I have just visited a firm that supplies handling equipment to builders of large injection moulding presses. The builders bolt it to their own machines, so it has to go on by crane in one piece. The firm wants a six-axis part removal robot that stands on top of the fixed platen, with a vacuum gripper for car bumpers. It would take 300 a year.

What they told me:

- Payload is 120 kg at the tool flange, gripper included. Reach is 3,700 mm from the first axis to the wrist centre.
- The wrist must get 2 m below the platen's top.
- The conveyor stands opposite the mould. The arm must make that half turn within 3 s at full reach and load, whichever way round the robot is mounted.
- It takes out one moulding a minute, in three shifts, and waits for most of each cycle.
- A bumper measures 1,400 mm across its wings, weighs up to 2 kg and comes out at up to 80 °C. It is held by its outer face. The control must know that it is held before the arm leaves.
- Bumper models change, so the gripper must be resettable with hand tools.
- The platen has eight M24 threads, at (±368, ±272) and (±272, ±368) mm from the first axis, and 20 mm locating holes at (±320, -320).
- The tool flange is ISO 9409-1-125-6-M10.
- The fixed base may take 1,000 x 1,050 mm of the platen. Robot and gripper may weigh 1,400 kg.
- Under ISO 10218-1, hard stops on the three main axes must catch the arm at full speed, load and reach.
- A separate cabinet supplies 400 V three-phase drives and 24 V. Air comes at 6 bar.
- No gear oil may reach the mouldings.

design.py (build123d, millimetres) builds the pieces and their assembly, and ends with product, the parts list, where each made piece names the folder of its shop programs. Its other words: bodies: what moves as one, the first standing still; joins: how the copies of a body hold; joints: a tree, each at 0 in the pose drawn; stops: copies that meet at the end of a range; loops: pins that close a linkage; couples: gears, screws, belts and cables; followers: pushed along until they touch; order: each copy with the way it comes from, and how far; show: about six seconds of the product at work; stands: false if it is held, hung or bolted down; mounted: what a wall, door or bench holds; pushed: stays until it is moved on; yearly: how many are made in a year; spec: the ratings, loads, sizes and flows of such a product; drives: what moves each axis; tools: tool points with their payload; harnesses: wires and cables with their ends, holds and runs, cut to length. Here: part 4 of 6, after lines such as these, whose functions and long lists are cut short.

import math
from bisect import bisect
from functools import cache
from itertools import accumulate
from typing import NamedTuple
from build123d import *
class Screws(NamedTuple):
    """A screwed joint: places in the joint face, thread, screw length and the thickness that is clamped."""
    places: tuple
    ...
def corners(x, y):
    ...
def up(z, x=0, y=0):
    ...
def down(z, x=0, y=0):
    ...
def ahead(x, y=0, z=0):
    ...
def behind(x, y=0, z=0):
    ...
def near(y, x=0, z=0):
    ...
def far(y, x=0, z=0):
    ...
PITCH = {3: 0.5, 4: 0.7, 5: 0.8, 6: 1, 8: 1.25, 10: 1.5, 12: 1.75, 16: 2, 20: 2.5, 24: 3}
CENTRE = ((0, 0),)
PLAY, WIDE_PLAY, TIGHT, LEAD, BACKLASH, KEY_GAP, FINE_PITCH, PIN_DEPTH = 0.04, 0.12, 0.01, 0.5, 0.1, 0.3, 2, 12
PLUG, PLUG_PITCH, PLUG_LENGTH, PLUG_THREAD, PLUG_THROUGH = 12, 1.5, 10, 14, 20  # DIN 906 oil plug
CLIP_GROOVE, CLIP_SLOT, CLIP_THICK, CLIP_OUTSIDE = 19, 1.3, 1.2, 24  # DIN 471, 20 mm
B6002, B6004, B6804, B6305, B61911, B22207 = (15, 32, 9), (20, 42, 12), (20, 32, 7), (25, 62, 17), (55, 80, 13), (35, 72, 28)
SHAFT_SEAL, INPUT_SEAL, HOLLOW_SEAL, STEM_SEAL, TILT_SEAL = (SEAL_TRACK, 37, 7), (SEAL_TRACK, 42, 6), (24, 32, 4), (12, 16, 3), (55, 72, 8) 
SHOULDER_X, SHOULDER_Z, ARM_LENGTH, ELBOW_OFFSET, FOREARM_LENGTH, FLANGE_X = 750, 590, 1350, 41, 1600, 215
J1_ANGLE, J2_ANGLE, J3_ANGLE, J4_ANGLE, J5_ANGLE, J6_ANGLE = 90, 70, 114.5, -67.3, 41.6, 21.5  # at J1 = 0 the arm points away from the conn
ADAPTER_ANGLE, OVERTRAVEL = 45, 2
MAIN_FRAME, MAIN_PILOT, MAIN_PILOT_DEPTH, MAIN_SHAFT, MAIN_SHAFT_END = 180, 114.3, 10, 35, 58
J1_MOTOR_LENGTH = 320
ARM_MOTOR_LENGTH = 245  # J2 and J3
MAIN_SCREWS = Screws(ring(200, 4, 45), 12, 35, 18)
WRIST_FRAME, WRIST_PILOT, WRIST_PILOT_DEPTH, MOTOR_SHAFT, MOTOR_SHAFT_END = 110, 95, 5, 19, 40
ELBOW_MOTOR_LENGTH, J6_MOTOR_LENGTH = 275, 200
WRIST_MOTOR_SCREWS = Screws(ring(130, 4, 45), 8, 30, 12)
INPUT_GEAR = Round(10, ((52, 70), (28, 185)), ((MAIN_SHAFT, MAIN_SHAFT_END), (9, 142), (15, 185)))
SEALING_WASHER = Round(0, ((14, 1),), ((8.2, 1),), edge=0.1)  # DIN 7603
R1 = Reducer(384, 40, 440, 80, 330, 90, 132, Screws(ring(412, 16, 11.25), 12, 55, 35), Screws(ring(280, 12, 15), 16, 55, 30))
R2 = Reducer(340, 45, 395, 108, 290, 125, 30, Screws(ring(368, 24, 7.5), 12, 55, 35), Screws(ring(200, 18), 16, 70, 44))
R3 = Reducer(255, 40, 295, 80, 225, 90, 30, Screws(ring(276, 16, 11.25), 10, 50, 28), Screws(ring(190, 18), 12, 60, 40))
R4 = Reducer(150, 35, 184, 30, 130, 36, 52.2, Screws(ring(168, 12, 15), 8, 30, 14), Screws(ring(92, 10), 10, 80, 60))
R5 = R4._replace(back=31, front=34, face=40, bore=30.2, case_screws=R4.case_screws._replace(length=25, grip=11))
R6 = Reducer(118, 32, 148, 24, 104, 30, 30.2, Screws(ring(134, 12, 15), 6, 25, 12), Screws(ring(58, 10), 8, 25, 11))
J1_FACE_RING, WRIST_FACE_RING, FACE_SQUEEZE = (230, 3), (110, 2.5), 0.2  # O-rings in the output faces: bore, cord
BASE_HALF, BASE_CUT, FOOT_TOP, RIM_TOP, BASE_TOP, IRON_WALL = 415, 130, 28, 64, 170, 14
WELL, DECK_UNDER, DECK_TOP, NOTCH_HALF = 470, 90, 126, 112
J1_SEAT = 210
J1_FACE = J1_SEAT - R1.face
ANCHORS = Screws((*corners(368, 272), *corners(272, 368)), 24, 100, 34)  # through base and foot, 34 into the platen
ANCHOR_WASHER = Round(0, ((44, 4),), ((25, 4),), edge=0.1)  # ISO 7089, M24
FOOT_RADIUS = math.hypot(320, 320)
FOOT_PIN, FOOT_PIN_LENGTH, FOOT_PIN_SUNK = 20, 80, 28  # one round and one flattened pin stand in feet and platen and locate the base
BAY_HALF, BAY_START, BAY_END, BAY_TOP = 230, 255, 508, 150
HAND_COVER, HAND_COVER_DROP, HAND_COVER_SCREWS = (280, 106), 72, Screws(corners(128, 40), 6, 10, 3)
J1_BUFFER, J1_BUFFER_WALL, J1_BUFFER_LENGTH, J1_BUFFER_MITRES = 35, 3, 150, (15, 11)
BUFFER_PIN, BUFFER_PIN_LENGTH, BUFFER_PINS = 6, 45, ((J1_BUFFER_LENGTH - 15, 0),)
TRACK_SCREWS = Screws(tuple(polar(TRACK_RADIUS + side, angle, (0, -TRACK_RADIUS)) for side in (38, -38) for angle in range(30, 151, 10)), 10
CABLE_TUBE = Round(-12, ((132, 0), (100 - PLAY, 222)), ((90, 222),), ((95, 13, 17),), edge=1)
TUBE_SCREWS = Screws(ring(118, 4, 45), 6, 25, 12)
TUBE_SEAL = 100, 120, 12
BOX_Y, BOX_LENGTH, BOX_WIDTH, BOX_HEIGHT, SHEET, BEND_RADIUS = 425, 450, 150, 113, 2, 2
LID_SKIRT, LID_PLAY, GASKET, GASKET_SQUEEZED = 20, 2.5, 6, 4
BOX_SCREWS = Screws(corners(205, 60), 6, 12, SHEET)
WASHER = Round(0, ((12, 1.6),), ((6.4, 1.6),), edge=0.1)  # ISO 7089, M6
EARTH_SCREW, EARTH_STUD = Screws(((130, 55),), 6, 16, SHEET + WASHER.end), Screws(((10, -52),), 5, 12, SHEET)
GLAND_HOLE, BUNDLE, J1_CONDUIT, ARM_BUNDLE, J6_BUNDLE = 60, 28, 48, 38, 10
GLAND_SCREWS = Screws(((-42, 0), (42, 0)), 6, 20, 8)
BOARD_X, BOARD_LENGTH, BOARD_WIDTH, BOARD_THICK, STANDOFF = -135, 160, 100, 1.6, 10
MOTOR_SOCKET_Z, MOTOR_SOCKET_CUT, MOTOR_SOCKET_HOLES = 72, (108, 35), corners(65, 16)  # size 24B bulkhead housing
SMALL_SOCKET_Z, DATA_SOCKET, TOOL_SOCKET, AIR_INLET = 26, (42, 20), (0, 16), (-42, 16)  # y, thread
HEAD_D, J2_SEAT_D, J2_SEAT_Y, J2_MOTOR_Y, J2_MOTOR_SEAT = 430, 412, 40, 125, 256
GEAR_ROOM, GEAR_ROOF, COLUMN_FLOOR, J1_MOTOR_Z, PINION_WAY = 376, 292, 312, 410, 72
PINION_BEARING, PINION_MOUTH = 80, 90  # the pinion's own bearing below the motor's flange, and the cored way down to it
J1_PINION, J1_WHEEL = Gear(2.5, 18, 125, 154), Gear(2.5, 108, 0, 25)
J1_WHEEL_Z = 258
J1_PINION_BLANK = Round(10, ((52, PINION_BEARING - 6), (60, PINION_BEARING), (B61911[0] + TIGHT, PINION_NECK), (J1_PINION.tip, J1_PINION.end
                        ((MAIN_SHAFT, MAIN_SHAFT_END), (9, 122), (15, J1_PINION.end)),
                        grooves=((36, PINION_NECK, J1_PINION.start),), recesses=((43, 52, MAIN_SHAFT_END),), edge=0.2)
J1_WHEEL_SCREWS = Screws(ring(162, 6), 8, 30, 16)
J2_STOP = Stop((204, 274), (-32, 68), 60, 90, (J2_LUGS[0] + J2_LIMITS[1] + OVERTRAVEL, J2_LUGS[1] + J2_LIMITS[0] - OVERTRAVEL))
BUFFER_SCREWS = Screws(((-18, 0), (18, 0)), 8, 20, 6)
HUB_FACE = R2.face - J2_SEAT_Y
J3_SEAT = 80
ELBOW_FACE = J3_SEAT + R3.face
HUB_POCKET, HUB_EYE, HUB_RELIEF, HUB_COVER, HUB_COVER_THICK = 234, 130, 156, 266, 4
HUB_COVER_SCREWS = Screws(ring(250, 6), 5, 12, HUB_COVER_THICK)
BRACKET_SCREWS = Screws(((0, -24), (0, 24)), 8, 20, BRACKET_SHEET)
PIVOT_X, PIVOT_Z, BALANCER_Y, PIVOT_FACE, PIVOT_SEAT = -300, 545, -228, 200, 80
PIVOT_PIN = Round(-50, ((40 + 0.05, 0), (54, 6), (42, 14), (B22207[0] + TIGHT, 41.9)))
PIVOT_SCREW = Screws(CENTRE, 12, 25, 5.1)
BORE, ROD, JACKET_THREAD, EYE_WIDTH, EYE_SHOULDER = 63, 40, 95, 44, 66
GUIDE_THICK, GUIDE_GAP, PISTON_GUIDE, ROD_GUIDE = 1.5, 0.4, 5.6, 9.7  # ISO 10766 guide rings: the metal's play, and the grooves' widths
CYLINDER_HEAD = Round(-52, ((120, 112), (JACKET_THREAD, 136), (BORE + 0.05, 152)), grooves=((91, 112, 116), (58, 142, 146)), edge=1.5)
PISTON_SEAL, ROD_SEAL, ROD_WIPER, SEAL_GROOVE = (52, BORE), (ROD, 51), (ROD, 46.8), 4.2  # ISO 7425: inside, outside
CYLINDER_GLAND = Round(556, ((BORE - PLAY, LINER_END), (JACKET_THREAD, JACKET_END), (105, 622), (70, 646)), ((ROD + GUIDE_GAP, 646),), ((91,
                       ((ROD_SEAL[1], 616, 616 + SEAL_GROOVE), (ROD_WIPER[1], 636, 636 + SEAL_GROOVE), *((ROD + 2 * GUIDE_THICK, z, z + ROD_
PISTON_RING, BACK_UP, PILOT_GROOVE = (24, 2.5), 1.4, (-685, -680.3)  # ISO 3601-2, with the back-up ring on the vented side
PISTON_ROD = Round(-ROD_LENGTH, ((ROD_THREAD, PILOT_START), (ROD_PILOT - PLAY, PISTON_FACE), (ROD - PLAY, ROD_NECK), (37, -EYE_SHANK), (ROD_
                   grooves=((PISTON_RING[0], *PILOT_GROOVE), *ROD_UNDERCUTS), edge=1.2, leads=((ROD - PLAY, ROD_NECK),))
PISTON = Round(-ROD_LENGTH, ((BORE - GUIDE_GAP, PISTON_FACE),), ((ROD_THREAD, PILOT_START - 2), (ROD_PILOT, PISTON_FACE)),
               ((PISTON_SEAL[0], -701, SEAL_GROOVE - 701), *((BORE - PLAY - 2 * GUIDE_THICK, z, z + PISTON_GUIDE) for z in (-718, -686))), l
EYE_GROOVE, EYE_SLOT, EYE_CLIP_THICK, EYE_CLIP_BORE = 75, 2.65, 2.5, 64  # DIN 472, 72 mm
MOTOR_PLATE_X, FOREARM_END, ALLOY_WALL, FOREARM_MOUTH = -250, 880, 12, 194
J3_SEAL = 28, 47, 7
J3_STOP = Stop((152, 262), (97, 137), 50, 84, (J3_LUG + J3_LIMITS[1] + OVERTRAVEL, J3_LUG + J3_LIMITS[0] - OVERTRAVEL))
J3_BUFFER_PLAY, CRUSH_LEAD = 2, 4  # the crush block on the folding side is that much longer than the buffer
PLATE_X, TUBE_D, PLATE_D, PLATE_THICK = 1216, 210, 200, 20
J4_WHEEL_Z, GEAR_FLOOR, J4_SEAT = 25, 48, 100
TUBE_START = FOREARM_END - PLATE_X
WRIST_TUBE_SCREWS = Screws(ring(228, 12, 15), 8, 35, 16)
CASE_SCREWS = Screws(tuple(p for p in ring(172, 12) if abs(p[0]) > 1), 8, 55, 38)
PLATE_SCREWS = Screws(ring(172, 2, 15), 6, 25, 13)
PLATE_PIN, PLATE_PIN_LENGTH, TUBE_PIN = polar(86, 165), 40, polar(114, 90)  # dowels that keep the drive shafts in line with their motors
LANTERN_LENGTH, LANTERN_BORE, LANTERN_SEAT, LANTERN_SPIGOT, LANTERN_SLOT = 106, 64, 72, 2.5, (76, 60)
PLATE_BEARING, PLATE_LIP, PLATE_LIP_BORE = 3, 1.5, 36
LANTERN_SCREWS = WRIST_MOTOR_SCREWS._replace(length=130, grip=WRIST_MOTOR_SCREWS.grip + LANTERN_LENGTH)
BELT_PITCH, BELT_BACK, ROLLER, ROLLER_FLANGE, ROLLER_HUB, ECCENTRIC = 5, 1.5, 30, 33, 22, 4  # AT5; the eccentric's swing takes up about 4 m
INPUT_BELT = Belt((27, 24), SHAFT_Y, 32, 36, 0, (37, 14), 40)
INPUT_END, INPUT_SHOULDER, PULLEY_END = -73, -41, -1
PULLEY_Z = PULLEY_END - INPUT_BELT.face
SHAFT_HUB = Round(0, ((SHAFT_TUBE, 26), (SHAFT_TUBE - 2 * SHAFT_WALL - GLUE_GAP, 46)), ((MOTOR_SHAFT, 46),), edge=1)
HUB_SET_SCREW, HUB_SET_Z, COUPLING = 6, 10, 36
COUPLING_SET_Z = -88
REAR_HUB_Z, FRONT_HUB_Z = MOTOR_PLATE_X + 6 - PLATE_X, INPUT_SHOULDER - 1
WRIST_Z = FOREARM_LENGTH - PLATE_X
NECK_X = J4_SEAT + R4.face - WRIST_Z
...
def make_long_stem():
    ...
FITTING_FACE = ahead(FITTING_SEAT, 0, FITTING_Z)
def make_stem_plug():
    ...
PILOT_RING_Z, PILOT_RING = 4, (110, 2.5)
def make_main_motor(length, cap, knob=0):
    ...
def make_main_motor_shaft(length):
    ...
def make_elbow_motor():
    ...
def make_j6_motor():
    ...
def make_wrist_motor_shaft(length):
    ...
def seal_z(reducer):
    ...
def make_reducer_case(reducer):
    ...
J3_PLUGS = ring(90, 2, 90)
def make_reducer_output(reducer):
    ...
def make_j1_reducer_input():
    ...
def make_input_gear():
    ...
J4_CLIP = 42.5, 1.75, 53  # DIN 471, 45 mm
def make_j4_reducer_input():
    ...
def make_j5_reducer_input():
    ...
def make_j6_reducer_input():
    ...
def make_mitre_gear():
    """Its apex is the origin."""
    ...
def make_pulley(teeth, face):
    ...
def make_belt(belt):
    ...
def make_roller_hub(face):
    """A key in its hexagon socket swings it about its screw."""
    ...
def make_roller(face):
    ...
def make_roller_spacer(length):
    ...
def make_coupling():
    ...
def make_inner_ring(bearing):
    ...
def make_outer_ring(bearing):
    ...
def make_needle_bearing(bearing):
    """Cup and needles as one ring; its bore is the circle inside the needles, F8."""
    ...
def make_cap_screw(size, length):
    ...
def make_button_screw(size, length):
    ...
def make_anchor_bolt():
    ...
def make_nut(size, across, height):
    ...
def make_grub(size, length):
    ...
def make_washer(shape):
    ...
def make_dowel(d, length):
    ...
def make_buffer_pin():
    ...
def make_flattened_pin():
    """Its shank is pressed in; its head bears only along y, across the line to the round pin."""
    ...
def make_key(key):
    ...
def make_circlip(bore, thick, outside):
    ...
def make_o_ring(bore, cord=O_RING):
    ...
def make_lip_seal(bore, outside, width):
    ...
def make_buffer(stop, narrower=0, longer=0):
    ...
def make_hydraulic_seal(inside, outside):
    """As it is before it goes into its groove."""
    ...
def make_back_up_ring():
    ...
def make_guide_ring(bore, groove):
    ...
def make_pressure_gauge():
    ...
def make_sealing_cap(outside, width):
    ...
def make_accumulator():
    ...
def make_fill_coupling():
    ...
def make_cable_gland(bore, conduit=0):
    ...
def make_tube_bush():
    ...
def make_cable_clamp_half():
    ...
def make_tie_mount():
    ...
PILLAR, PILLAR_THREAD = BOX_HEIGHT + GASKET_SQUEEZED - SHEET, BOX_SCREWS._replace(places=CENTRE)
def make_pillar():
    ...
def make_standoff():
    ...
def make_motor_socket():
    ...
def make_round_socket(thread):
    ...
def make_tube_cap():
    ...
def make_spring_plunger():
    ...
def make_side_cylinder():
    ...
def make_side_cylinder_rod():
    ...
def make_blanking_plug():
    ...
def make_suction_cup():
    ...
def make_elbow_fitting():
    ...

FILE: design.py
EJECTOR_PORTS = [(EJECTOR[0] / 2 + 8, y, 45) for y in (-36, -12, 12, 36)]
EJECTOR_AIR, EJECTOR_LINK, EJECTOR_SIGNAL = ((-EJECTOR[0] / 2 - 8, y, z) for y, z in ((36, 45), (0, 16), (8, 45)))


def make_ejector():
    width, length, height = EJECTOR
    with BuildPart() as part:
        with BuildSketch():
            RectangleRounded(width, length, 5)
        extrude(amount=height)
        block((-10, 10), (-length / 2 - 14, length / 2 + 14), (0, EJECTOR_SCREWS.grip))
        cleared(Plane.XY, EJECTOR_SCREWS)
        for port in EJECTOR_PORTS:
            post(12, -10, 0, at=ahead(*port))
        for port in (EJECTOR_AIR, EJECTOR_LINK, EJECTOR_SIGNAL):
            post(12, -10, 0, at=behind(*port))
        for port in (EJECTOR_AIR, EJECTOR_LINK):
            drilled(behind(*port), AIR_HOSE, 14)
    return part.part


def make_bumper():
    """The moulding that the gripper holds."""
    def plan(inset):
        half = [(BUMPER_X + inset, 460 - inset / 7), (BUMPER_X + 70 + inset * 0.75, BUMPER_HALF - inset), (1300, BUMPER_HALF - inset)]
        return prism([*half, *((x, -y) for x, y in half[::-1])], -200, 200, 112 - inset)
    with BuildPart() as part:
        add(plan(0))
        add(plan(3), mode=Mode.SUBTRACT)
        block((BUMPER_X + 1, BUMPER_X + 30), (-430, 430), (-178, -175))
        with BuildSketch(near(0)):
            with BuildLine():
                Polyline((1010, 175), (780, 162), (BUMPER_X - 10, 132), (BUMPER_X - 10, -178), (860, -198))
                ThreePointArc((860, -198), (895, 30), (1010, 175))
            make_face()
        extrude(amount=BUMPER_HALF + 10, both=True, mode=Mode.INTERSECT)
        with BuildSketch(Plane.YZ.offset(BUMPER_X - 5)):
            with Locations((0, -105)):
                RectangleRounded(640, 60, 25)
            with Locations((575, -25), (-575, -25)):
                RectangleRounded(190, 40, 18)
        extrude(amount=130, mode=Mode.SUBTRACT)
    return part.part


# ================================================================ Places
PLATEN = Pos(Z=ANCHORS.length - ANCHOR_WASHER.end - ANCHORS.grip - FOOT_TOP)  # the face that the robot is bolted to; the bolts reach down to z = 0
FLIP, ALONG_X = Rot(180, 0, 0), Rot(0, 90, 0)
SHOULDER = PLATEN * Pos(SHOULDER_X, 0, SHOULDER_Z) * Rot(90, 0, 0)
ARM = SHOULDER * Rot(Z=J2_ANGLE)
ELBOW = ARM * Pos(ARM_LENGTH, 0, 0)
FOREARM = ELBOW * Rot(Z=-J3_ANGLE) * Pos(0, -ELBOW_OFFSET, 0)
PLATE = FOREARM * Pos(PLATE_X, 0, 0) * ALONG_X
WRIST = FOREARM * Pos(FOREARM_LENGTH, 0, 0) * Rot(X=180 + J4_ANGLE)
ROLL = WRIST * Pos(-WRIST_Z, 0, 0) * ALONG_X
TILT = WRIST * Rot(Z=J5_ANGLE)
NOSE = TILT * ALONG_X
TOOL = NOSE * Pos(Z=FLANGE_X) * Rot(Z=180 + J6_ANGLE)
GRIP = TOOL * Rot(Y=-90 - ADAPTER_ANGLE)


def on(frame, face):
    return frame * face.location


def point(frame, x=0, y=0, z=0):
    return [round(v, 3) for v in (frame * Pos(x, y, z)).position]


def way(frame, x=0, y=0, z=0):
    return [round(v, 7) for v in ((frame * Pos(x, y, z)).position - frame.position).normalized()]


def heads(place, screws):
    return [place * Pos(*p, screws.grip) for p in screws.places]


def screwed(screws, *places):
    return [head * make_cap_screw(screws.size, screws.length) for place in places for head in heads(place, screws)]


def in_groove(groove):
    return Pos(Z=sum(groove[1:]) / 2)


def in_face(reducer, o_ring):
    return Pos(Z=reducer.face - (1 - FACE_SQUEEZE) * o_ring[1] / 2)


def set_screw_place(place, bore, z):
    return on(place, behind(0.01 - bore / 2 - HUB_SET_SCREW, 0, z))


def keyed(seat, *places):
    d, z, key = seat
    one_key = make_key(key)
    return [on(place, ahead(d / 2 - key.sunk, 0, z)) * one_key for place in places]


FEET = [PLATEN * Rot(Z=45 + 90 * k) * Pos(FOOT_RADIUS, 0, 0) for k in range(4)]
BOX = PLATEN * Pos(0, BOX_Y, BAY_TOP)
BOX_WALL, LID = on(BOX, SOCKET_WALL), BOX * Pos(Z=SHEET + PILLAR)
LID_TOP = LID * Pos(Z=SHEET) * FLIP
BASE_EARTH, LID_EARTH = BOX * Pos(*EARTH_SCREW.places[0], SHEET), *heads(LID_TOP, EARTH_STUD)
MOTOR_SOCKET = BOX_WALL * Pos(0, MOTOR_SOCKET_Z, 0)
ROUND_SOCKETS = [BOX_WALL * Pos(y, SMALL_SOCKET_Z, 0) for y, _ in (DATA_SOCKET, TOOL_SOCKET, AIR_INLET)]
J1_UNIT, J2_UNIT, J3_UNIT = on(PLATEN, down(J1_SEAT)), on(PLATEN, J2_SEAT), on(FOREARM, J3_SEAT_FACE)
J4_UNIT, J5_UNIT, J6_UNIT = PLATE * Pos(Z=J4_SEAT), WRIST * Pos(Z=J5_SEAT), NOSE * Pos(Z=J6_SEAT)
J1_GEAR = Rot(Z=180 / J1_WHEEL.teeth)
MAIN_MOTORS = [on(PLATEN, J1_MOTOR_FACE) * FLIP * Rot(Z=-90), SHOULDER * Pos(Z=-J2_MOTOR_Y) * Rot(Z=180), on(FOREARM, J3_MOTOR_FACE) * FLIP]
MAIN_SHAFTS = [on(PLATEN, J1_MOTOR_FACE) * FLIP, *MAIN_MOTORS[1:]]
END_SCREWS = [place * Pos(Z=shape.inside[1][1]) for place, shape in zip(MAIN_SHAFTS, (J1_PINION_BLANK, INPUT_GEAR, INPUT_GEAR))]
ELBOW_MOTORS = [PLATE * Pos(*p, MOTOR_PLATE_X - PLATE_X) for p in SHAFTS]
J4_LINE, J5_LINE = LINES = [PLATE * Pos(*p, 0) * Rot(Z=90) for p in SHAFTS]
HUB_PLACES = [line * end for line in LINES for end in (Pos(Z=REAR_HUB_Z), Pos(Z=FRONT_HUB_Z) * FLIP)]
J4_GEAR = PLATE * Rot(Z=90)
HALF_TOOTH = Rot(Z=180 / BEVEL_TEETH)
J5_CROSSING, J6_CROSSING, _ = CROSSINGS = [place * HALF_TOOTH for place in (WRIST * Pos(J5_CROSS, 0, 0), WRIST * Pos(J6_CROSS, 0, 0), TILT)]
CROSS_PULLEYS = [shaft * Pos(Z=z) for shaft, z in zip(CROSSINGS, (OUTER_BELT, INNER_BELT, INNER_BELT))]

SHAFT_BEARINGS = [*(line * Pos(Z=PLATE_LIP) for line in LINES),
                  *(place for shaft, pulley in zip(CROSSINGS, CROSS_PULLEYS) for place in (shaft * Pos(Z=BEVEL_BACK), pulley * Pos(Z=-B6004[2]))), PLATE * Pos(Z=PLATE_BEARING)]
END_BEARINGS = [*(line * Pos(Z=GEAR_FLOOR) for line in LINES), ROLL * Pos(Z=WRIST_Z + NOSE_BEARING)]
MITRES = [*CROSSINGS, ROLL * Pos(Z=J5_APEX) * FLIP, ROLL * Pos(Z=J6_APEX) * FLIP, NOSE]
BELTS = [(on(PLATE, INPUT_BELT_FACE), INPUT_BELT), *((on(WRIST, face), belt) for face, belt in CHEEK_BELTS)]
ROLLERS = [place * Pos(*belt.roller, belt.lift) for place, belt in BELTS]
SHAFT_SEALS = [on(pulley, down(-B6004[2] - SHAFT_SEAL[2] - SHAFT_SEAL_GAP)) for pulley in CROSS_PULLEYS]
SLEEVE_END = down(J6_CROSS_SHAFT.inside[0][1])
HUB_COVERS = [ARM * Pos(x, 0, outer - HUB_COVER_THICK) for x, _, _, outer in HUBS]
J1_BUFFERS = [on(PLATEN, bed) * Pos(Z=J1_BUFFER / 2) * turn for bed, turn in zip(J1_BUFFER_BEDS, (Location(), FLIP))]
HAND_COVER_PLACE = on(PLATEN, HAND_COVER_FACE)
BUFFERS = [*(on(PLATEN, seat) for seat in J2_BUFFER_SEATS), *(on(FOREARM, seat) for seat in J3_BUFFER_SEATS)]
PIVOTS = [on(PLATEN, COLUMN_PIVOT_FACE), on(ARM, CRANK_FACE)]
REAR_EYE, FRONT_EYE = ((place * Pos(Z=-BALANCER_Y - PIVOT_FACE)).position for place in PIVOTS)
CYLINDER, PISTON_END = (Plane(eye, Vector(0, -1, 0).cross(FRONT_EYE - REAR_EYE), FRONT_EYE - REAR_EYE).location for eye in (REAR_EYE, FRONT_EYE))
OIL_PLUGS = [*(on(PLATEN, face) for face in COLUMN_PLUG_FACES),
             *(ELBOW * Pos(*p, ELBOW_FACE) for p in J3_PLUGS), *(on(PLATE, face) for face in J4_PLUG_FACES),
             *(on(WRIST, down(DRUM_FACE)) * Pos(*p, DRUM_CAP.end) for p in CAP_PLUGS), *(on(TILT, face) for face in J6_PLUG_FACES), on(PLATEN, DRAIN_FACE),
             *(on(WRIST, face) for face in FORK_PLUG_FACES), *(on(TILT, face) for face in NOSE_PLUG_FACES)]
GLANDS = [BOX * Pos(Z=SHEET), on(PLATEN, COLUMN_GLAND_FACE), on(FOREARM, FOREARM_GLAND_FACE)]
BRACKET = on(ARM, BRACKET_FACE)
CABLE_CLAMPS = [on(PLATEN, J2_CLAMP_FACE), on(BRACKET, BRACKET_TOP), on(FOREARM, J3_CLAMP_FACE)]


def gripper_place(origin, x_way, z_way):
    return on(GRIP, Plane(origin, x_way, z_way))


def cross_clamp_place(origin, along, toward):
    """On a tube that runs along the first direction, for a tube that lies toward the second."""
    return gripper_place(origin, along, Vector(toward).cross(Vector(along)))


QUARTERS = corners(1, 1)  # side, level
GRIP_PLATE = gripper_place((GRIP_PLATE_X, 0, 0), (0, 1, 0), (1, 0, 0))
TIES = [*(on(PLATEN, face) for face in COLUMN_TIE_FACES), *(on(FOREARM, face) for face in FOREARM_TIE_FACES), on(PLATEN, BASE_TIE_FACE),
        on(WRIST, COVER_TIE_FACE), on(GRIP, far(WEB_Y + WEB_THICK, *WEB_TIE))]
RAIL_CLAMP_PLACES = [gripper_place((RAIL_X, s * RAIL_CLAMP_Y, t * RAIL_Z), (0, t, 0), (1, 0, 0)) for s, t in QUARTERS]
REACH_Z = RAIL_Z + CLAMP_OFFSET
CROSS_CLAMPS = [*(cross_clamp_place((RAIL_X, s * FRONT_CUP_Y, t * RAIL_Z), (0, s, 0), (0, 0, -t)) for s, t in QUARTERS),
                *(cross_clamp_place((RAIL_X, s * POST_Y, t * RAIL_Z), (0, -t, 0), (-1, 0, 0)) for s, t in QUARTERS),
                *(cross_clamp_place((RAIL_X, s * REACH_Y, t * RAIL_Z), (0, s, 0), (0, 0, t)) for s, t in QUARTERS),
                *(cross_clamp_place((REACH_POST_X, s * REACH_Y, t * REACH_Z), (-s * t, 0, 0), (0, s, 0)) for s, t in QUARTERS),
                *(cross_clamp_place((SIDE_CUP_X, s * REACH_Y, t * REACH_Z), (1, 0, 0), (0, 0, -t)) for s, t in QUARTERS)]
JAWS = [on(place, JAW_SCREW_FACE) for place in (*RAIL_CLAMP_PLACES, *CROSS_CLAMPS, *(on(clamp, SECOND_JAW) for clamp in CROSS_CLAMPS))]
STEMS = [*(gripper_place((BUMPER_X - CUP_STACK, s * FRONT_CUP_Y, t * (RAIL_Z - CLAMP_OFFSET)), (0, 0, -t), (1, 0, 0)) for s, t in QUARTERS),
         *(gripper_place((SIDE_CUP_X, s * (BUMPER_HALF + CUP_STACK), t * RAIL_Z), (0, 0, -t), (0, -s, 0)) for s, t in QUARTERS)]
RAILS = [on(GRIP, far(-RAIL_LENGTH / 2, RAIL_X, z)) for z in (RAIL_Z, -RAIL_Z)]
POSTS = [GRIP * Pos(x, s * y, -POST_LENGTH / 2) for x, y in ((RAIL_X - CLAMP_OFFSET, POST_Y), (REACH_POST_X, REACH_Y + CLAMP_OFFSET)) for s in (1, -1)]
OUTRIGGERS = [on(GRIP, ahead(REACH_START, s * REACH_Y, t * REACH_Z)) for s, t in QUARTERS]
TUBE_ENDS = [*(place * end for places, length in ((RAILS, RAIL_LENGTH), (POSTS, POST_LENGTH), (OUTRIGGERS, REACH_LENGTH)) for place in places for end in (FLIP, Pos(Z=length))),
             *(place * FLIP * Pos(Z=LONG_STEM.end) for place in STEMS[:4])]
FITTINGS = [Plane(point(on(stem, FITTING_FACE)), way(GRIP, x=-1), way(stem, x=1)).location for stem in STEMS]
EJECTORS = [GRIP_PLATE * Pos(s * EJECTOR_Y, EJECTOR_Z, GRIP_PLATE_THICK) * Rot(Z=90 - 90 * s) for s in (1, -1)]

if __name__ == "__main__":
    j1_buffer, buffer_pin = make_j1_buffer(), make_buffer_pin()
    foot, hub_cover, pivot_pin, retaining_plate = make_foot(), make_hub_cover(), make_pivot_pin(), make_retaining_plate()
    shaft_hub, drive_shaft, short_cartridge, j6_cross_shaft = make_shaft_hub(), make_drive_shaft(), make_bearing_cartridge(), make_j6_cross_shaft()
    web, rail, upright, outrigger, long_stem = make_adapter_web(), make_rail(), make_post(), make_outrigger(), make_long_stem()
    rail_clamp, cross_clamp, stem_plug, tube_cap = make_rail_clamp(), make_cross_clamp(), make_stem_plug(), make_tube_cap()
    arm_motor, arm_motor_shaft, input_gear = make_main_motor(ARM_MOTOR_LENGTH, 36), make_main_motor_shaft(ARM_MOTOR_LENGTH), make_input_gear()
    elbow_motor, elbow_motor_shaft = make_elbow_motor(), make_wrist_motor_shaft(ELBOW_MOTOR_LENGTH)
    mitre_gear, shim, cheek_pulley, wide_pulley = make_mitre_gear(), make_washer(SHIM), make_pulley(J6_BELT.teeth[0], J6_BELT.face), make_pulley(J5_BELT.teeth[0], J5_BELT.face)
    shaft_inner, shaft_outer, eye_inner, eye_outer = make_inner_ring(B6004), make_outer_ring(B6004), make_inner_ring(B22207), make_outer_ring(B22207)
    circlip, oil_plug, set_screw = make_circlip(CLIP_GROOVE, CLIP_THICK, CLIP_OUTSIDE), make_grub(PLUG, PLUG_LENGTH), make_grub(HUB_SET_SCREW, 6)
    pilot_ring, face_ring, jacket_ring, cartridge_ring = make_o_ring(*PILOT_RING), make_o_ring(*WRIST_FACE_RING), make_o_ring(91), make_o_ring(50)
    washer, sealing_washer, shaft_seal, stem_seal = make_washer(WASHER), make_washer(SEALING_WASHER), make_lip_seal(*SHAFT_SEAL), make_lip_seal(*STEM_SEAL)
    anchor_bolt, anchor_washer, dowel = make_anchor_bolt(), make_washer(ANCHOR_WASHER), make_dowel(COVER_PIN, 20)
    pillar, standoff, socket_nut, small_socket_nut = make_pillar(), make_standoff(), make_nut(4, 7, 3.2), make_nut(16, 24, 8)
    cover_screw, lid_screw = make_button_screw(*HUB_COVER_SCREWS[1:3]), make_button_screw(*BOX_SCREWS[1:3])
    cable_gland, clamp_half, tie_mount = make_cable_gland(BUNDLE, J1_CONDUIT), make_cable_clamp_half(), make_tie_mount()
    plunger, cup, fitting, ejector = make_spring_plunger(), make_suction_cup(), make_elbow_fitting(), make_ejector()

    assembly = Compound(children=[
        *[place * foot for place in FEET],  # Foot
        FEET[3] * Pos(Z=-FOOT_PIN_SUNK) * make_dowel(FOOT_PIN, FOOT_PIN_LENGTH),  # Base dowel-1
        FEET[2] * Pos(Z=-FOOT_PIN_SUNK) * Rot(Z=-45) * make_flattened_pin(),  # Flattened pin-1
        PLATEN * make_base(),  # Base-1
        *[place * anchor_washer for place in heads(PLATEN * Pos(Z=FOOT_TOP), ANCHORS)],  # Anchor washer
        *[place * Pos(Z=ANCHOR_WASHER.end) * anchor_bolt for place in heads(PLATEN * Pos(Z=FOOT_TOP), ANCHORS)],  # Anchor bolt
        on(PLATEN, TRACK_FLOOR) * make_stop_slider(),  # Stop slider-1
        *[place * j1_buffer for place in J1_BUFFERS],  # J1 buffer
        *[on(PLATEN, bed) * Pos(*BUFFER_PINS[0], J1_BUFFER - BUFFER_PIN_LENGTH) * buffer_pin for bed in J1_BUFFER_BEDS],  # J1 buffer pin
        on(PLATEN, TRACK_FACE) * make_stop_cover(),  # Stop cover-1
        *screwed(TRACK_SCREWS, on(PLATEN, TRACK_FACE)),  # Stop cover screw
        HAND_COVER_PLACE * make_hand_hole_cover(),  # Hand hole cover-1
        *screwed(HAND_COVER_SCREWS, HAND_COVER_PLACE),  # Hand hole cover screw
        PLATEN * Pos(Z=DECK_UNDER) * make_cable_tube(),  # Cable tube-1
        PLATEN * Pos(Z=DECK_UNDER) * in_groove(*CABLE_TUBE.grooves) * make_o_ring(95),  # Tube O-ring-1
        *screwed(TUBE_SCREWS, on(PLATEN, down(DECK_UNDER))),  # Cable tube screw
        *[on(PLATEN, face) * make_tube_bush() for face in (down(DECK_UNDER + CABLE_TUBE.start), up(DECK_UNDER + CABLE_TUBE.end))],  # Tube bush
        BOX * make_connector_box(),  # Connector box-1
        *[place * pillar for place in heads(BOX, BOX_SCREWS)],  # Pillar
        LID * Pos(Z=-GASKET) * make_lid_gasket(),  # Lid gasket-1
        LID_TOP * make_box_lid(),  # Box lid-1
        *[place * washer for place in heads(LID, BOX_SCREWS)],  # Lid washer
        *[place * Pos(Z=WASHER.end) * lid_screw for place in heads(LID, BOX_SCREWS)],  # Lid screw
        BASE_EARTH * washer,  # Earth washer-1
        *screwed(EARTH_SCREW, BOX),  # Earth screw
        LID_EARTH * Pos(Z=-SHEET) * make_dowel(EARTH_STUD.size, EARTH_STUD.length),  # Earth stud-1
        LID_EARTH * make_nut(EARTH_STUD.size, 8, 4.7),  # Earth nut-1
        *[BOX * Pos(*p) * standoff for p in BOARD_POSTS],  # Standoff
        BOX * Pos(BOARD_X, 0, STANDOFF) * make_resolver_board(),  # Resolver board-1
        *screwed(Screws(BOARD_POSTS, 3, 8, BOARD_THICK), BOX * Pos(Z=STANDOFF)),  # Board screw
        MOTOR_SOCKET * make_motor_socket(),  # Motor socket-1
        *screwed(Screws(MOTOR_SOCKET_HOLES, 4, 12, 4), MOTOR_SOCKET),  # Socket screw
        *[MOTOR_SOCKET * Pos(*p, -SHEET) * FLIP * socket_nut for p in MOTOR_SOCKET_HOLES],  # Socket nut
        ROUND_SOCKETS[0] * make_round_socket(DATA_SOCKET[1]),  # Data socket-1
        ROUND_SOCKETS[0] * Pos(Z=-SHEET) * FLIP * make_nut(DATA_SOCKET[1], 30, 10),  # Data socket nut-1
        ROUND_SOCKETS[1] * make_round_socket(TOOL_SOCKET[1]),  # Tool socket-1
        ROUND_SOCKETS[2] * make_round_socket(AIR_INLET[1]),  # Air inlet-1
        *[place * Pos(Z=-SHEET) * FLIP * small_socket_nut for place in ROUND_SOCKETS[1:]],  # Lock nut

        J1_UNIT * make_reducer_case(R1),  # J1 reducer case-1
        J1_UNIT * make_reducer_output(R1),  # J1 reducer output-1
        J1_GEAR * J1_UNIT * make_j1_reducer_input(),  # J1 reducer input-1
        J1_UNIT * Pos(Z=seal_z(R1)) * make_o_ring(R1.body - 5),  # J1 O-ring-1
        J1_UNIT * in_face(R1, J1_FACE_RING) * make_o_ring(*J1_FACE_RING),  # J1 face O-ring-1
        *screwed(R1.case_screws, J1_UNIT),  # J1 case screw
        *screwed(R1.output_screws, on(PLATEN, down(J1_FACE))),  # J1 output screw
        PLATEN * J1_GEAR * Pos(Z=J1_WHEEL_Z) * make_j1_centre_gear(),  # J1 centre gear-1
        *screwed(J1_WHEEL_SCREWS, PLATEN * J1_GEAR * Pos(Z=J1_WHEEL_Z)),  # Centre gear screw
        MAIN_SHAFTS[0] * make_j1_pinion(),  # J1 pinion-1
        END_SCREWS[0] * make_cap_screw(8, 80),  # Pinion screw-1
        MAIN_SHAFTS[0] * Pos(Z=PINION_BEARING) * make_inner_ring(B61911),  # J1 pinion bearing inner ring-1
        MAIN_SHAFTS[0] * Pos(Z=PINION_BEARING) * make_outer_ring(B61911),  # J1 pinion bearing outer ring-1
        PLATEN * make_column(),  # Column-1
        on(PLATEN, down(GEAR_ROOF)) * make_lip_seal(*TUBE_SEAL),  # Cable tube seal-1
        MAIN_MOTORS[0] * make_main_motor(J1_MOTOR_LENGTH, 80, 14),  # J1 motor-1
        MAIN_SHAFTS[0] * make_main_motor_shaft(J1_MOTOR_LENGTH),  # J1 motor shaft-1
        *[place * arm_motor for place in MAIN_MOTORS[1:]],  # Arm motor
        *[place * arm_motor_shaft for place in MAIN_SHAFTS[1:]],  # Arm motor shaft
        *[place * Pos(Z=PILOT_RING_Z) * pilot_ring for place in MAIN_MOTORS],  # Motor O-ring
        *screwed(MAIN_SCREWS, *(place * FLIP for place in MAIN_MOTORS)),  # Main motor screw

        J2_UNIT * make_reducer_case(R2),  # J2 reducer case-1
        J2_UNIT * Rot(Z=J2_ANGLE) * make_reducer_output(R2),  # J2 reducer output-1
        MAIN_SHAFTS[1] * input_gear,  # J2 input gear-1
        J2_UNIT * Pos(Z=seal_z(R2)) * make_o_ring(R2.body - 5),  # J2 O-ring-1
        *screwed(R2.case_screws, J2_UNIT),  # J2 case screw
        *screwed(R2.output_screws, ARM * Pos(Z=HUB_FACE)),  # J2 output screw
        *[place * sealing_washer for place in END_SCREWS[1:]],  # Sealing washer
        *[place * Pos(Z=SEALING_WASHER.end) * make_cap_screw(8, 100) for place in END_SCREWS[1:]],  # Input gear screw
        ARM * make_lower_arm(),  # Lower arm-1
        *[place * hub_cover for place in HUB_COVERS],  # Hub cover
        *[head * cover_screw for place in HUB_COVERS for head in heads(place, HUB_COVER_SCREWS)],  # Hub cover screw
        *[place * make_buffer(J2_STOP) for place in BUFFERS[:2]],  # Buffer
        BUFFERS[2] * make_buffer(J3_STOP, J3_BUFFER_PLAY, CRUSH_LEAD),  # Crush block-1
        BUFFERS[3] * make_buffer(J3_STOP, J3_BUFFER_PLAY),  # Small buffer-1
        *screwed(BUFFER_SCREWS, *BUFFERS),  # Buffer screw

        *[place * pivot_pin for place in PIVOTS],  # Pivot pin
        *[place * Pos(Z=PIVOT_PIN.outside[2][1]) * eye_inner for place in PIVOTS],  # Eye bearing inner ring
        *[place * Pos(Z=PIVOT_PIN.outside[2][1]) * eye_outer for place in PIVOTS],  # Eye bearing outer ring
        *[place * Pos(Z=PIVOT_PIN.outside[2][1] + B22207[2]) * retaining_plate for place in PIVOTS],  # Retaining plate
        *screwed(PIVOT_SCREW, *(place * Pos(Z=PIVOT_PIN.end) for place in PIVOTS)),  # Pivot screw
        CYLINDER * make_cylinder_head(),  # Cylinder head-1
        CYLINDER * make_cylinder_jacket(),  # Cylinder jacket-1
        CYLINDER * make_cylinder_liner(),  # Cylinder liner-1
        CYLINDER * make_cylinder_gland(),  # Cylinder gland-1
        on(CYLINDER, ACCUMULATOR_FACE) * make_accumulator(),  # Accumulator-1
        on(CYLINDER, FILL_FACE) * make_fill_coupling(),  # Fill coupling-1
        on(CYLINDER, GAUGE_FACE) * make_pressure_gauge(),  # Pressure gauge-1
        *[CYLINDER * in_groove(groove) * make_guide_ring(ROD, ROD_GUIDE) for groove in CYLINDER_GLAND.recesses[2:]],  # Rod guide ring
        *[PISTON_END * in_groove(groove) * make_guide_ring(groove[0], PISTON_GUIDE) for groove in PISTON.grooves[1:]],  # Piston guide ring
        PISTON_END * make_piston_rod(),  # Piston rod-1
        PISTON_END * make_piston(),  # Piston-1
        PISTON_END * make_rod_eye(),  # Rod eye-1
        *[on(place, EYE_CLIP_FACE) * make_circlip(EYE_CLIP_BORE, EYE_CLIP_THICK, EYE_GROOVE) for place in (CYLINDER, PISTON_END)],  # Eye circlip
        CYLINDER * in_groove(CYLINDER_HEAD.grooves[1]) * make_o_ring(58),  # Liner O-ring-1
        PISTON_END * Pos(Z=PILOT_GROOVE[0]) * make_back_up_ring(),  # Back-up ring-1
        PISTON_END * Pos(Z=BACK_UP / 2) * in_groove(PISTON_ROD.grooves[0]) * make_o_ring(*PISTON_RING),  # Piston O-ring-1
        PISTON_END * in_groove(PISTON.grooves[0]) * make_hydraulic_seal(*PISTON_SEAL),  # Piston seal-1
        CYLINDER * in_groove(CYLINDER_GLAND.recesses[0]) * make_hydraulic_seal(*ROD_SEAL),  # Rod seal-1
        CYLINDER * in_groove(CYLINDER_GLAND.recesses[1]) * make_hydraulic_seal(*ROD_WIPER),  # Rod wiper-1
        *[CYLINDER * in_groove(shape.grooves[0]) * jacket_ring for shape in (CYLINDER_HEAD, CYLINDER_GLAND)],  # Jacket O-ring

        J3_UNIT * make_reducer_case(R3),  # J3 reducer case-1

        ELBOW * Pos(Z=J3_SEAT) * make_reducer_output(R3),  # J3 reducer output-1
        MAIN_SHAFTS[2] * input_gear,  # J3 input gear-1
        J3_UNIT * Pos(Z=seal_z(R3)) * make_o_ring(R3.body - 5),  # J3 O-ring-1
        on(FOREARM, J3_SEAL_FACE) * make_lip_seal(*J3_SEAL),  # J3 input seal-1
        *screwed(R3.case_screws, J3_UNIT),  # J3 case screw
        *screwed(R3.output_screws, ELBOW * Pos(Z=ELBOW_FACE)),  # J3 output screw
        FOREARM * make_forearm_housing(),  # Forearm housing-1
        *[place * elbow_motor for place in ELBOW_MOTORS],  # Elbow motor
        *[place * Rot(Z=90) * elbow_motor_shaft for place in ELBOW_MOTORS],  # Elbow motor shaft
        *screwed(WRIST_MOTOR_SCREWS, *(place * FLIP for place in ELBOW_MOTORS)),  # Elbow motor screw
        *[place * shaft_hub for place in HUB_PLACES],  # Shaft hub
        *[place * Pos(Z=SHAFT_HUB.outside[0][1]) * drive_shaft for place in HUB_PLACES[::2]],  # Drive shaft
        *[set_screw_place(place * Rot(Z=-90), MOTOR_SHAFT, HUB_SET_Z) * set_screw for place in HUB_PLACES[1::2]],  # Set screw

        PLATE * make_wrist_tube(),  # Wrist tube-1
        *screwed(WRIST_TUBE_SCREWS, PLATE * Pos(Z=TUBE_START)),  # Wrist tube screw
        PLATE * make_gear_case(),  # Gear case-1
        *screwed(CASE_SCREWS, on(PLATE, down(PLATE_THICK))),  # Gear case screw
        PLATE * make_bearing_plate(),  # Bearing plate-1
        *screwed(PLATE_SCREWS, on(PLATE, down(PLATE_THICK))),  # Bearing plate screw
        PLATE * Pos(*TUBE_PIN, TUBE_START - 10) * dowel,  # Dowel-1
        on(PLATE, down(PLATE_THICK + 9)) * Pos(*PLATE_PIN) * make_dowel(COVER_PIN, PLATE_PIN_LENGTH),  # Long dowel-1
        PLATE * make_motor_lantern(),  # Motor lantern-1
        PLATE * Pos(Z=-LANTERN_LENGTH) * make_j6_motor(),  # J6 motor-1
        ROLL * Pos(Z=-LANTERN_LENGTH) * make_wrist_motor_shaft(J6_MOTOR_LENGTH),  # J6 motor shaft-1
        *screwed(LANTERN_SCREWS, PLATE * FLIP),  # J6 motor screw
        ROLL * make_coupling(),  # Coupling-1
        set_screw_place(ROLL, MOTOR_SHAFT, COUPLING_SET_Z) * set_screw,  # Set screw-3
        J4_LINE * make_j4_pinion_shaft(),  # J4 pinion shaft-1
        J4_GEAR * Pos(Z=J4_WHEEL_Z) * make_j4_gear(),  # J4 gear-1
        J4_GEAR * Pos(Z=J4_WHEEL_Z - J4_CLIP[1]) * make_circlip(*J4_CLIP),  # J4 circlip-1
        J4_UNIT * make_reducer_case(R4),  # J4 reducer case-1
        ROLL * Pos(Z=J4_SEAT) * make_reducer_output(R4),  # J4 reducer output-1
        J4_GEAR * Pos(Z=J4_SEAT) * make_j4_reducer_input(),  # J4 reducer input-1
        J4_UNIT * Pos(Z=seal_z(R4)) * make_o_ring(R4.body - 5),  # Wrist O-ring-1
        *[place * in_face(reducer, WRIST_FACE_RING) * face_ring for place, reducer in ((J4_UNIT, R4), (J5_UNIT, R5))],  # Wrist face O-ring
        *screwed(R4.case_screws, J4_UNIT),  # J4 case screw
        *screwed(R4.output_screws, on(WRIST, behind(NECK_X))),  # J4 output screw
        J5_LINE * make_j5_input_shaft(),  # J5 input shaft-1
        J5_LINE * Pos(Z=PULLEY_Z) * make_pulley(INPUT_BELT.teeth[1], INPUT_BELT.face),  # Small pulley-1
        ROLL * Pos(Z=PULLEY_Z) * make_pulley(INPUT_BELT.teeth[0], INPUT_BELT.face),  # Large pulley-1
        BELTS[0][0] * make_belt(INPUT_BELT),  # J5 input belt-1
        ROLLERS[0] * make_roller_hub(INPUT_BELT.face),  # Input roller hub-1
        ROLLERS[0] * make_roller(INPUT_BELT.face),  # Input roller-1
        *screwed(INPUT_BELT.screw, BELTS[0][0]),  # Input roller screw
        ROLL * make_j5_hollow_shaft(),  # J5 hollow shaft-1
        ROLL * make_j6_centre_shaft(),  # J6 centre shaft-1
        ROLL * Pos(Z=NEEDLE_Z) * make_needle_bearing(HK1210),  # Needle bearing-1
        *[place * make_inner_ring(B6305) for place in (ROLL * Pos(Z=WRIST_Z + NECK_BEARING), NOSE * Pos(Z=TILT_BEARING))],  # Pinion bearing inner ring
        *[place * make_outer_ring(B6305) for place in (ROLL * Pos(Z=WRIST_Z + NECK_BEARING), NOSE * Pos(Z=TILT_BEARING))],  # Pinion bearing outer ring
        *[place * shaft_inner for place in SHAFT_BEARINGS],  # Shaft bearing inner ring
        *[place * shaft_outer for place in SHAFT_BEARINGS],  # Shaft bearing outer ring
        *[place * make_inner_ring(B6002) for place in END_BEARINGS],  # End bearing inner ring
        *[place * make_outer_ring(B6002) for place in END_BEARINGS],  # End bearing outer ring
        END_BEARINGS[2] * Pos(Z=B6002[2]) * make_circlip(*NOSE_CLIP),  # Nose circlip-1
        END_BEARINGS[2] * Pos(Z=-CLIP_THICK) * make_circlip(*SEAT_CLIP),  # Seat circlip-1
        WRIST * Pos(Z=COVER_BEARING) * make_inner_ring(B6804),  # Thin bearing inner ring-1
        WRIST * Pos(Z=COVER_BEARING) * make_outer_ring(B6804),  # Thin bearing outer ring-1
        *[line * Pos(Z=PLATE_THICK) * make_lip_seal(*INPUT_SEAL) for line in LINES],  # Input seal
        *[place * shaft_seal for place in SHAFT_SEALS],  # Shaft seal
        PLATE * Pos(Z=PLATE_THICK) * make_lip_seal(*HOLLOW_SEAL),  # Hollow shaft seal-1
        *[place * stem_seal for place in (ROLL * Pos(Z=PULLEY_Z), on(TILT, SLEEVE_END))],  # Stem seal
        on(J6_CROSSING, SLEEVE_END) * make_sealing_cap(*STEM_SEAL[1:]),  # Sealing cap-1

        WRIST * make_wrist_fork(),  # Wrist fork-1
        WRIST * Pos(*CARTRIDGES[0]) * make_long_cartridge(),  # Long cartridge-1
        *[WRIST * Pos(*p) * short_cartridge for p in CARTRIDGES[1:]],  # Bearing cartridge
        *[shaft * in_groove(*CARTRIDGE.grooves) * cartridge_ring for shaft in CROSSINGS],  # Cartridge O-ring
        *screwed(CARTRIDGE_SCREWS, *(WRIST * Pos(*p, CHEEK_FACE) for p in CARTRIDGES)),  # Cartridge screw
        J5_CROSSING * make_j5_cross_shaft(),  # J5 cross shaft-1
        *[place * j6_cross_shaft for place in CROSSINGS[1:]],  # J6 cross shaft
        WRIST * make_j5_quill(),  # J5 quill-1
        *[place * mitre_gear for place in MITRES],  # Mitre gear
        *[place * shim for place in MITRES],  # Shim
        *[place * wide_pulley for place in (CROSS_PULLEYS[0], WRIST * Pos(Z=OUTER_BELT))],  # Wide pulley
        *[place * cheek_pulley for place in CROSS_PULLEYS[1:]],  # Cheek pulley
        BELTS[1][0] * make_belt(J5_BELT),  # J5 belt-1
        BELTS[2][0] * make_belt(J6_BELT),  # J6 belt-1
        ROLLERS[1] * make_roller_hub(J5_BELT.face),  # Wide roller hub-1
        ROLLERS[1] * make_roller(J5_BELT.face),  # Wide roller-1
        ROLLERS[2] * make_roller_hub(J6_BELT.face),  # Cheek roller hub-1
        ROLLERS[2] * make_roller(J6_BELT.face),  # Cheek roller-1
        ROLLERS[1] * Pos(ECCENTRIC, 0, -J5_BELT.lift) * make_roller_spacer(J5_BELT.lift),  # Long roller spacer-1
        ROLLERS[2] * Pos(ECCENTRIC, 0, -J6_BELT.lift) * make_roller_spacer(J6_BELT.lift),  # Short roller spacer-1
        *screwed(J5_BELT.screw, BELTS[1][0]),  # Long roller screw
        *screwed(J6_BELT.screw, BELTS[2][0]),  # Roller screw
        *keyed(BEVEL_KEY, *MITRES),  # Key
        *keyed(J6_CROSS_KEYS[1], *CROSSINGS[1:]),  # Key
        *keyed(J5_CROSS_KEYS[1], J5_CROSSING, WRIST),  # Long key
        *keyed(PULLEY_KEY, ROLL, J5_LINE),  # Long key
        *keyed(HUB_KEY, *LINES),  # Hub key
        *keyed(CENTRE_SHAFT_KEYS[0], ROLL),  # Small key
        *keyed(QUILL_KEYS[0], WRIST),  # Quill key
        *[place * Pos(Z=BEVEL_FRONT - CLIP_THICK) * circlip for place in MITRES],  # Circlip
        *[place * Pos(Z=z) * circlip for place, z in zip(CROSSINGS, (OUTER_BELT_END, INNER_BELT_END, INNER_BELT_END))],  # Circlip
        *[place * Pos(Z=PULLEY_Z - CLIP_THICK) * circlip for place in (ROLL, J5_LINE)],  # Circlip
        *[place * Pos(Z=PULLEY_END) * circlip for place in (J5_LINE, ROLL)],  # Circlip
        WRIST * make_belt_cover(),  # Belt cover-1
        *screwed(COVER_SCREWS, WRIST * Pos(Z=CHEEK_FACE)),  # Belt cover screw
        on(WRIST, COVER_PORT_FACE) * FLIP * Pos(Z=COVER_PORT[1]) * make_sealing_cap(*COVER_PORT),  # Port cap-1
        *[WRIST * Pos(*p, CHEEK_FACE - 9) * dowel for p in COVER_PINS],  # Dowel
        J5_UNIT * make_reducer_case(R5),  # J5 reducer case-1
        TILT * Pos(Z=J5_SEAT) * make_reducer_output(R5),  # J5 reducer output-1
        J5_UNIT * make_j5_reducer_input(),  # J5 reducer input-1
        J5_UNIT * Pos(Z=seal_z(R5)) * make_o_ring(R5.body - 5),  # Wrist O-ring-2
        *screwed(R5.case_screws, on(WRIST, down(J5_FLANGE))),  # J5 case screw
        *screwed(R5.output_screws, on(TILT, down(-TILT_HALF))),  # J5 output screw
        on(WRIST, down(DRUM_FACE)) * make_drum_cap(),  # Drum cap-1
        on(WRIST, down(DRUM_FACE)) * in_groove(*DRUM_CAP.grooves) * make_o_ring(182),  # Drum cap O-ring-1
        *screwed(DRUM_CAP_SCREWS, on(WRIST, down(DRUM_FACE))),  # Drum cap screw
        TILT * make_tilt_housing(),  # Tilt housing-1
        on(WRIST, TILT_SEAL_FACE) * Pos(Z=-TILT_SEAL_DEPTH) * FLIP * make_lip_seal(*TILT_SEAL),  # Tilt seal-1
        WRIST * Pos(Z=TILT_HALF - B61911[2]) * make_inner_ring(B61911),  # Tilt bearing inner ring-1
        WRIST * Pos(Z=TILT_HALF - B61911[2]) * make_outer_ring(B61911),  # Tilt bearing outer ring-1
        J6_UNIT * make_reducer_case(R6),  # J6 reducer case-1
        TOOL * Pos(Z=J6_SEAT - FLANGE_X) * make_reducer_output(R6),  # J6 reducer output-1
        NOSE * make_j6_reducer_input(),  # J6 reducer input-1
        NOSE * Pos(Z=INPUT_CLIP_X) * make_circlip(*INPUT_CLIP),  # Input circlip-1
        NOSE * Pos(Z=THROAT_CLIP_X) * make_circlip(*THROAT_CLIP),  # Throat circlip-1
        J6_UNIT * Pos(Z=seal_z(R6)) * make_o_ring(R6.body - 5),  # J6 O-ring-1
        *screwed(R6.case_screws, J6_UNIT),  # J6 case screw
        TOOL * make_tool_flange(),  # Tool flange-1
        *screwed(R6.output_screws, TOOL * Pos(Z=TOOL_FLANGE.inside[0][1])),  # J6 output screw
        *[place * oil_plug for place in OIL_PLUGS],  # Oil plug

        *[place * cable_gland for place in GLANDS[:2]],  # Cable gland
        GLANDS[2] * make_cable_gland(J6_BUNDLE),  # Small cable gland-1
        *screwed(GLAND_SCREWS, *GLANDS),  # Gland screw
        BRACKET * make_cable_bracket(),  # Cable bracket-1
        *screwed(BRACKET_SCREWS, BRACKET),  # Bracket screw
        *[place * half * clamp_half for half in (Location(), Pos(Z=CABLE_CLAMP_SCREWS.grip) * FLIP) for place in CABLE_CLAMPS],  # Cable clamp half
        *screwed(CABLE_CLAMP_SCREWS, *CABLE_CLAMPS),  # Cable clamp screw
        *[place * tie_mount for place in TIES],  # Tie mount
        *screwed(TIE_SCREW, *TIES),  # Tie mount screw

        TOOL * make_adapter_disc(),  # Adapter disc-1
        TOOL * Pos(*TOOL_PIN, -11) * make_dowel(TOOL_PIN_D, 24),  # Tool dowel-1
        *screwed(TOOL_SCREWS, TOOL),  # Tool screw
        *[on(GRIP, near(y)) * web for y in (WEB_Y + WEB_THICK, -WEB_Y)],  # Adapter web
        GRIP_PLATE * make_gripper_plate(),  # Gripper plate-1
        *[place * rail_clamp for place in RAIL_CLAMP_PLACES],  # Rail clamp
        *screwed(RAIL_CLAMP_SCREWS, *(place * Pos(Z=-CLAMP_BAR / 2) for place in RAIL_CLAMP_PLACES)),  # Rail clamp screw
        *[place * rail for place in RAILS],  # Rail
        *[place * upright for place in POSTS],  # Post
        *[place * outrigger for place in OUTRIGGERS],  # Outrigger
        *[place * cross_clamp for place in CROSS_CLAMPS],  # Cross clamp
        *screwed(CLAMP_SCREW, *JAWS),  # Clamp screw
        *[place * FLIP * long_stem for place in STEMS[:4]],  # Long stem
        *[place * make_side_cylinder() for place in STEMS[4:]],  # Side cylinder
        *[place * make_side_cylinder_rod() for place in STEMS[4:]],  # Side cylinder rod
        *[place * stem_plug for place in STEMS[:4]],  # Stem plug
        *[place * tube_cap for place in TUBE_ENDS],  # Tube cap
        *[place * Pos(Z=STEM_PLUG.end) * plunger for place in STEMS[:4]],  # Spring plunger
        *[place * Pos(Z=STEM_PLUG.end + PLUNGER_LENGTH) * cup for place in STEMS],  # Suction cup
        *[place * fitting for place in FITTINGS],  # Elbow fitting
        *[place * ejector for place in EJECTORS],  # Ejector
        *screwed(EJECTOR_SCREWS, *EJECTORS),  # Ejector screw
        on(EJECTORS[1], behind(*EJECTOR_AIR)) * make_blanking_plug(),  # Blanking plug-1
        GRIP * make_bumper(),  # Bumper-1
    ])


# ================================================================ Product
TEAL, DARK_TEAL, PALE_TEAL, MOTOR_PAINT = "#477c8c paint", "#2a505b paint", "#79aebf paint", "#162e36 paint"
IRON, ALLOY, BAR, TUBING = "ductile iron", "aluminium A356", "aluminium 6061-T6", "aluminium 6063-T6"
GEAR_STEEL, TOUGH, C45, S355 = "case-hardening steel 16MnCr5", "alloy steel 42CrMo4", "steel C45", "structural steel S355"
RATIO = {"J1": 37, "J2": 250, "J3": 221, "J4": 59, "J5": 171, "J6": 105}  # of the reducers alone


def made(name, material, finish, *planned):
    """Planned threads (male, diameter, from z, to z) are those that screw into other made pieces."""
    threads = [{"male": male, "d": d, "pitch": FINE_PITCH, "from": [0, 0, z0], "to": [0, 0, z1]} for male, d, z0, z1 in planned]
    return {name: {"folder": name.lower().replace(" ", "_"), "material": material, "finish": finish, "threads": threads}}


def screw_cut(shape, male, d):
    steps = shape.outside if male else shape.inside
    return [(male, d, z0, z1) for (_, z0), (size, z1) in zip(((0, shape.start), *steps), steps) if size == d]


def unit(name, material, finish, grams, **more):
    return {"bought": name, "material": material, "finish": finish, "grams": grams, **more}


def threads(face, screws, pitch=None, male=False):
    depth = screws.length if male else screws.depth
    return [{"male": male, "d": screws.size, "pitch": pitch or PITCH[screws.size], "from": point(face.location, *p), "to": point(face.location, *p, -depth)}
            for p in screws.places]


def stud(d, pitch, length, z=0):
    return threads(up(z), Screws(CENTRE, d, length, 0), pitch, True)


def reducer_pieces(joint, reducer, kind, torque, kilos, input_name, output_threads=(), input_threads=()):
    slow = "" if reducer.body > 200 else f", {round(torque * 3 ** 0.3, -1):.0f} Nm at 5 rpm"
    name = f"{kind} cycloidal reducer {RATIO[joint]}:1, {torque} Nm at 15 rpm{slow}, with main bearings and output seal"
    tapped_output = [] if reducer in (R4, R5) else threads(up(reducer.face), reducer.output_screws)
    return {f"{joint} reducer case": unit(name, TOUGH, TEAL if joint != "J1" else "blackened steel", kilos[0] * 1000),
            f"{joint} reducer output": unit(name, TOUGH, "blackened steel", kilos[1] * 1000, threads=[*tapped_output, *output_threads]),
            f"{joint} {input_name}": unit(name, GEAR_STEEL, "steel", kilos[2] * 1000, threads=list(input_threads))}


def motor_pieces(piece, rating, finish, kilos, **shaft):
    name = f"AC servo motor 400 V {rating}, 4500 rpm at most, with resolver, Pt1000, 24 V brake and shaft seal"
    return {piece: unit(name, BAR, finish, kilos[0] * 1000), f"{piece} shaft": unit(name, C45, "steel", kilos[1] * 1000, **shaft)}


def roller_pieces(piece, belt):
    name = f"eccentric tension roller {ROLLER} with flanges and ball bearings, for belts {belt.width} wide"
    return {piece: unit(name, BAR, "aluminium", 1.5 * belt.face), f"{piece} hub": unit(name, C45, "steel", 2 * belt.face)}


def bearing_pieces(piece, name, grams=None):
    return {f"{piece} {which} ring": unit(name, "bearing steel 100Cr6", "steel", round(grams * share)) if grams else {"bought": name}
            for which, share in (("inner", 0.27), ("outer", 0.73))}


SHAFT_END_THREAD = threads(up(MAIN_SHAFT_END), Screws(CENTRE, 8, 19.5, 0))
VACUUM_CYLINDER = "vacuum-operated cup cylinder 30, 19 mm stroke, hollow rod M10 with a 2 mm throttle, 3 N spring return"
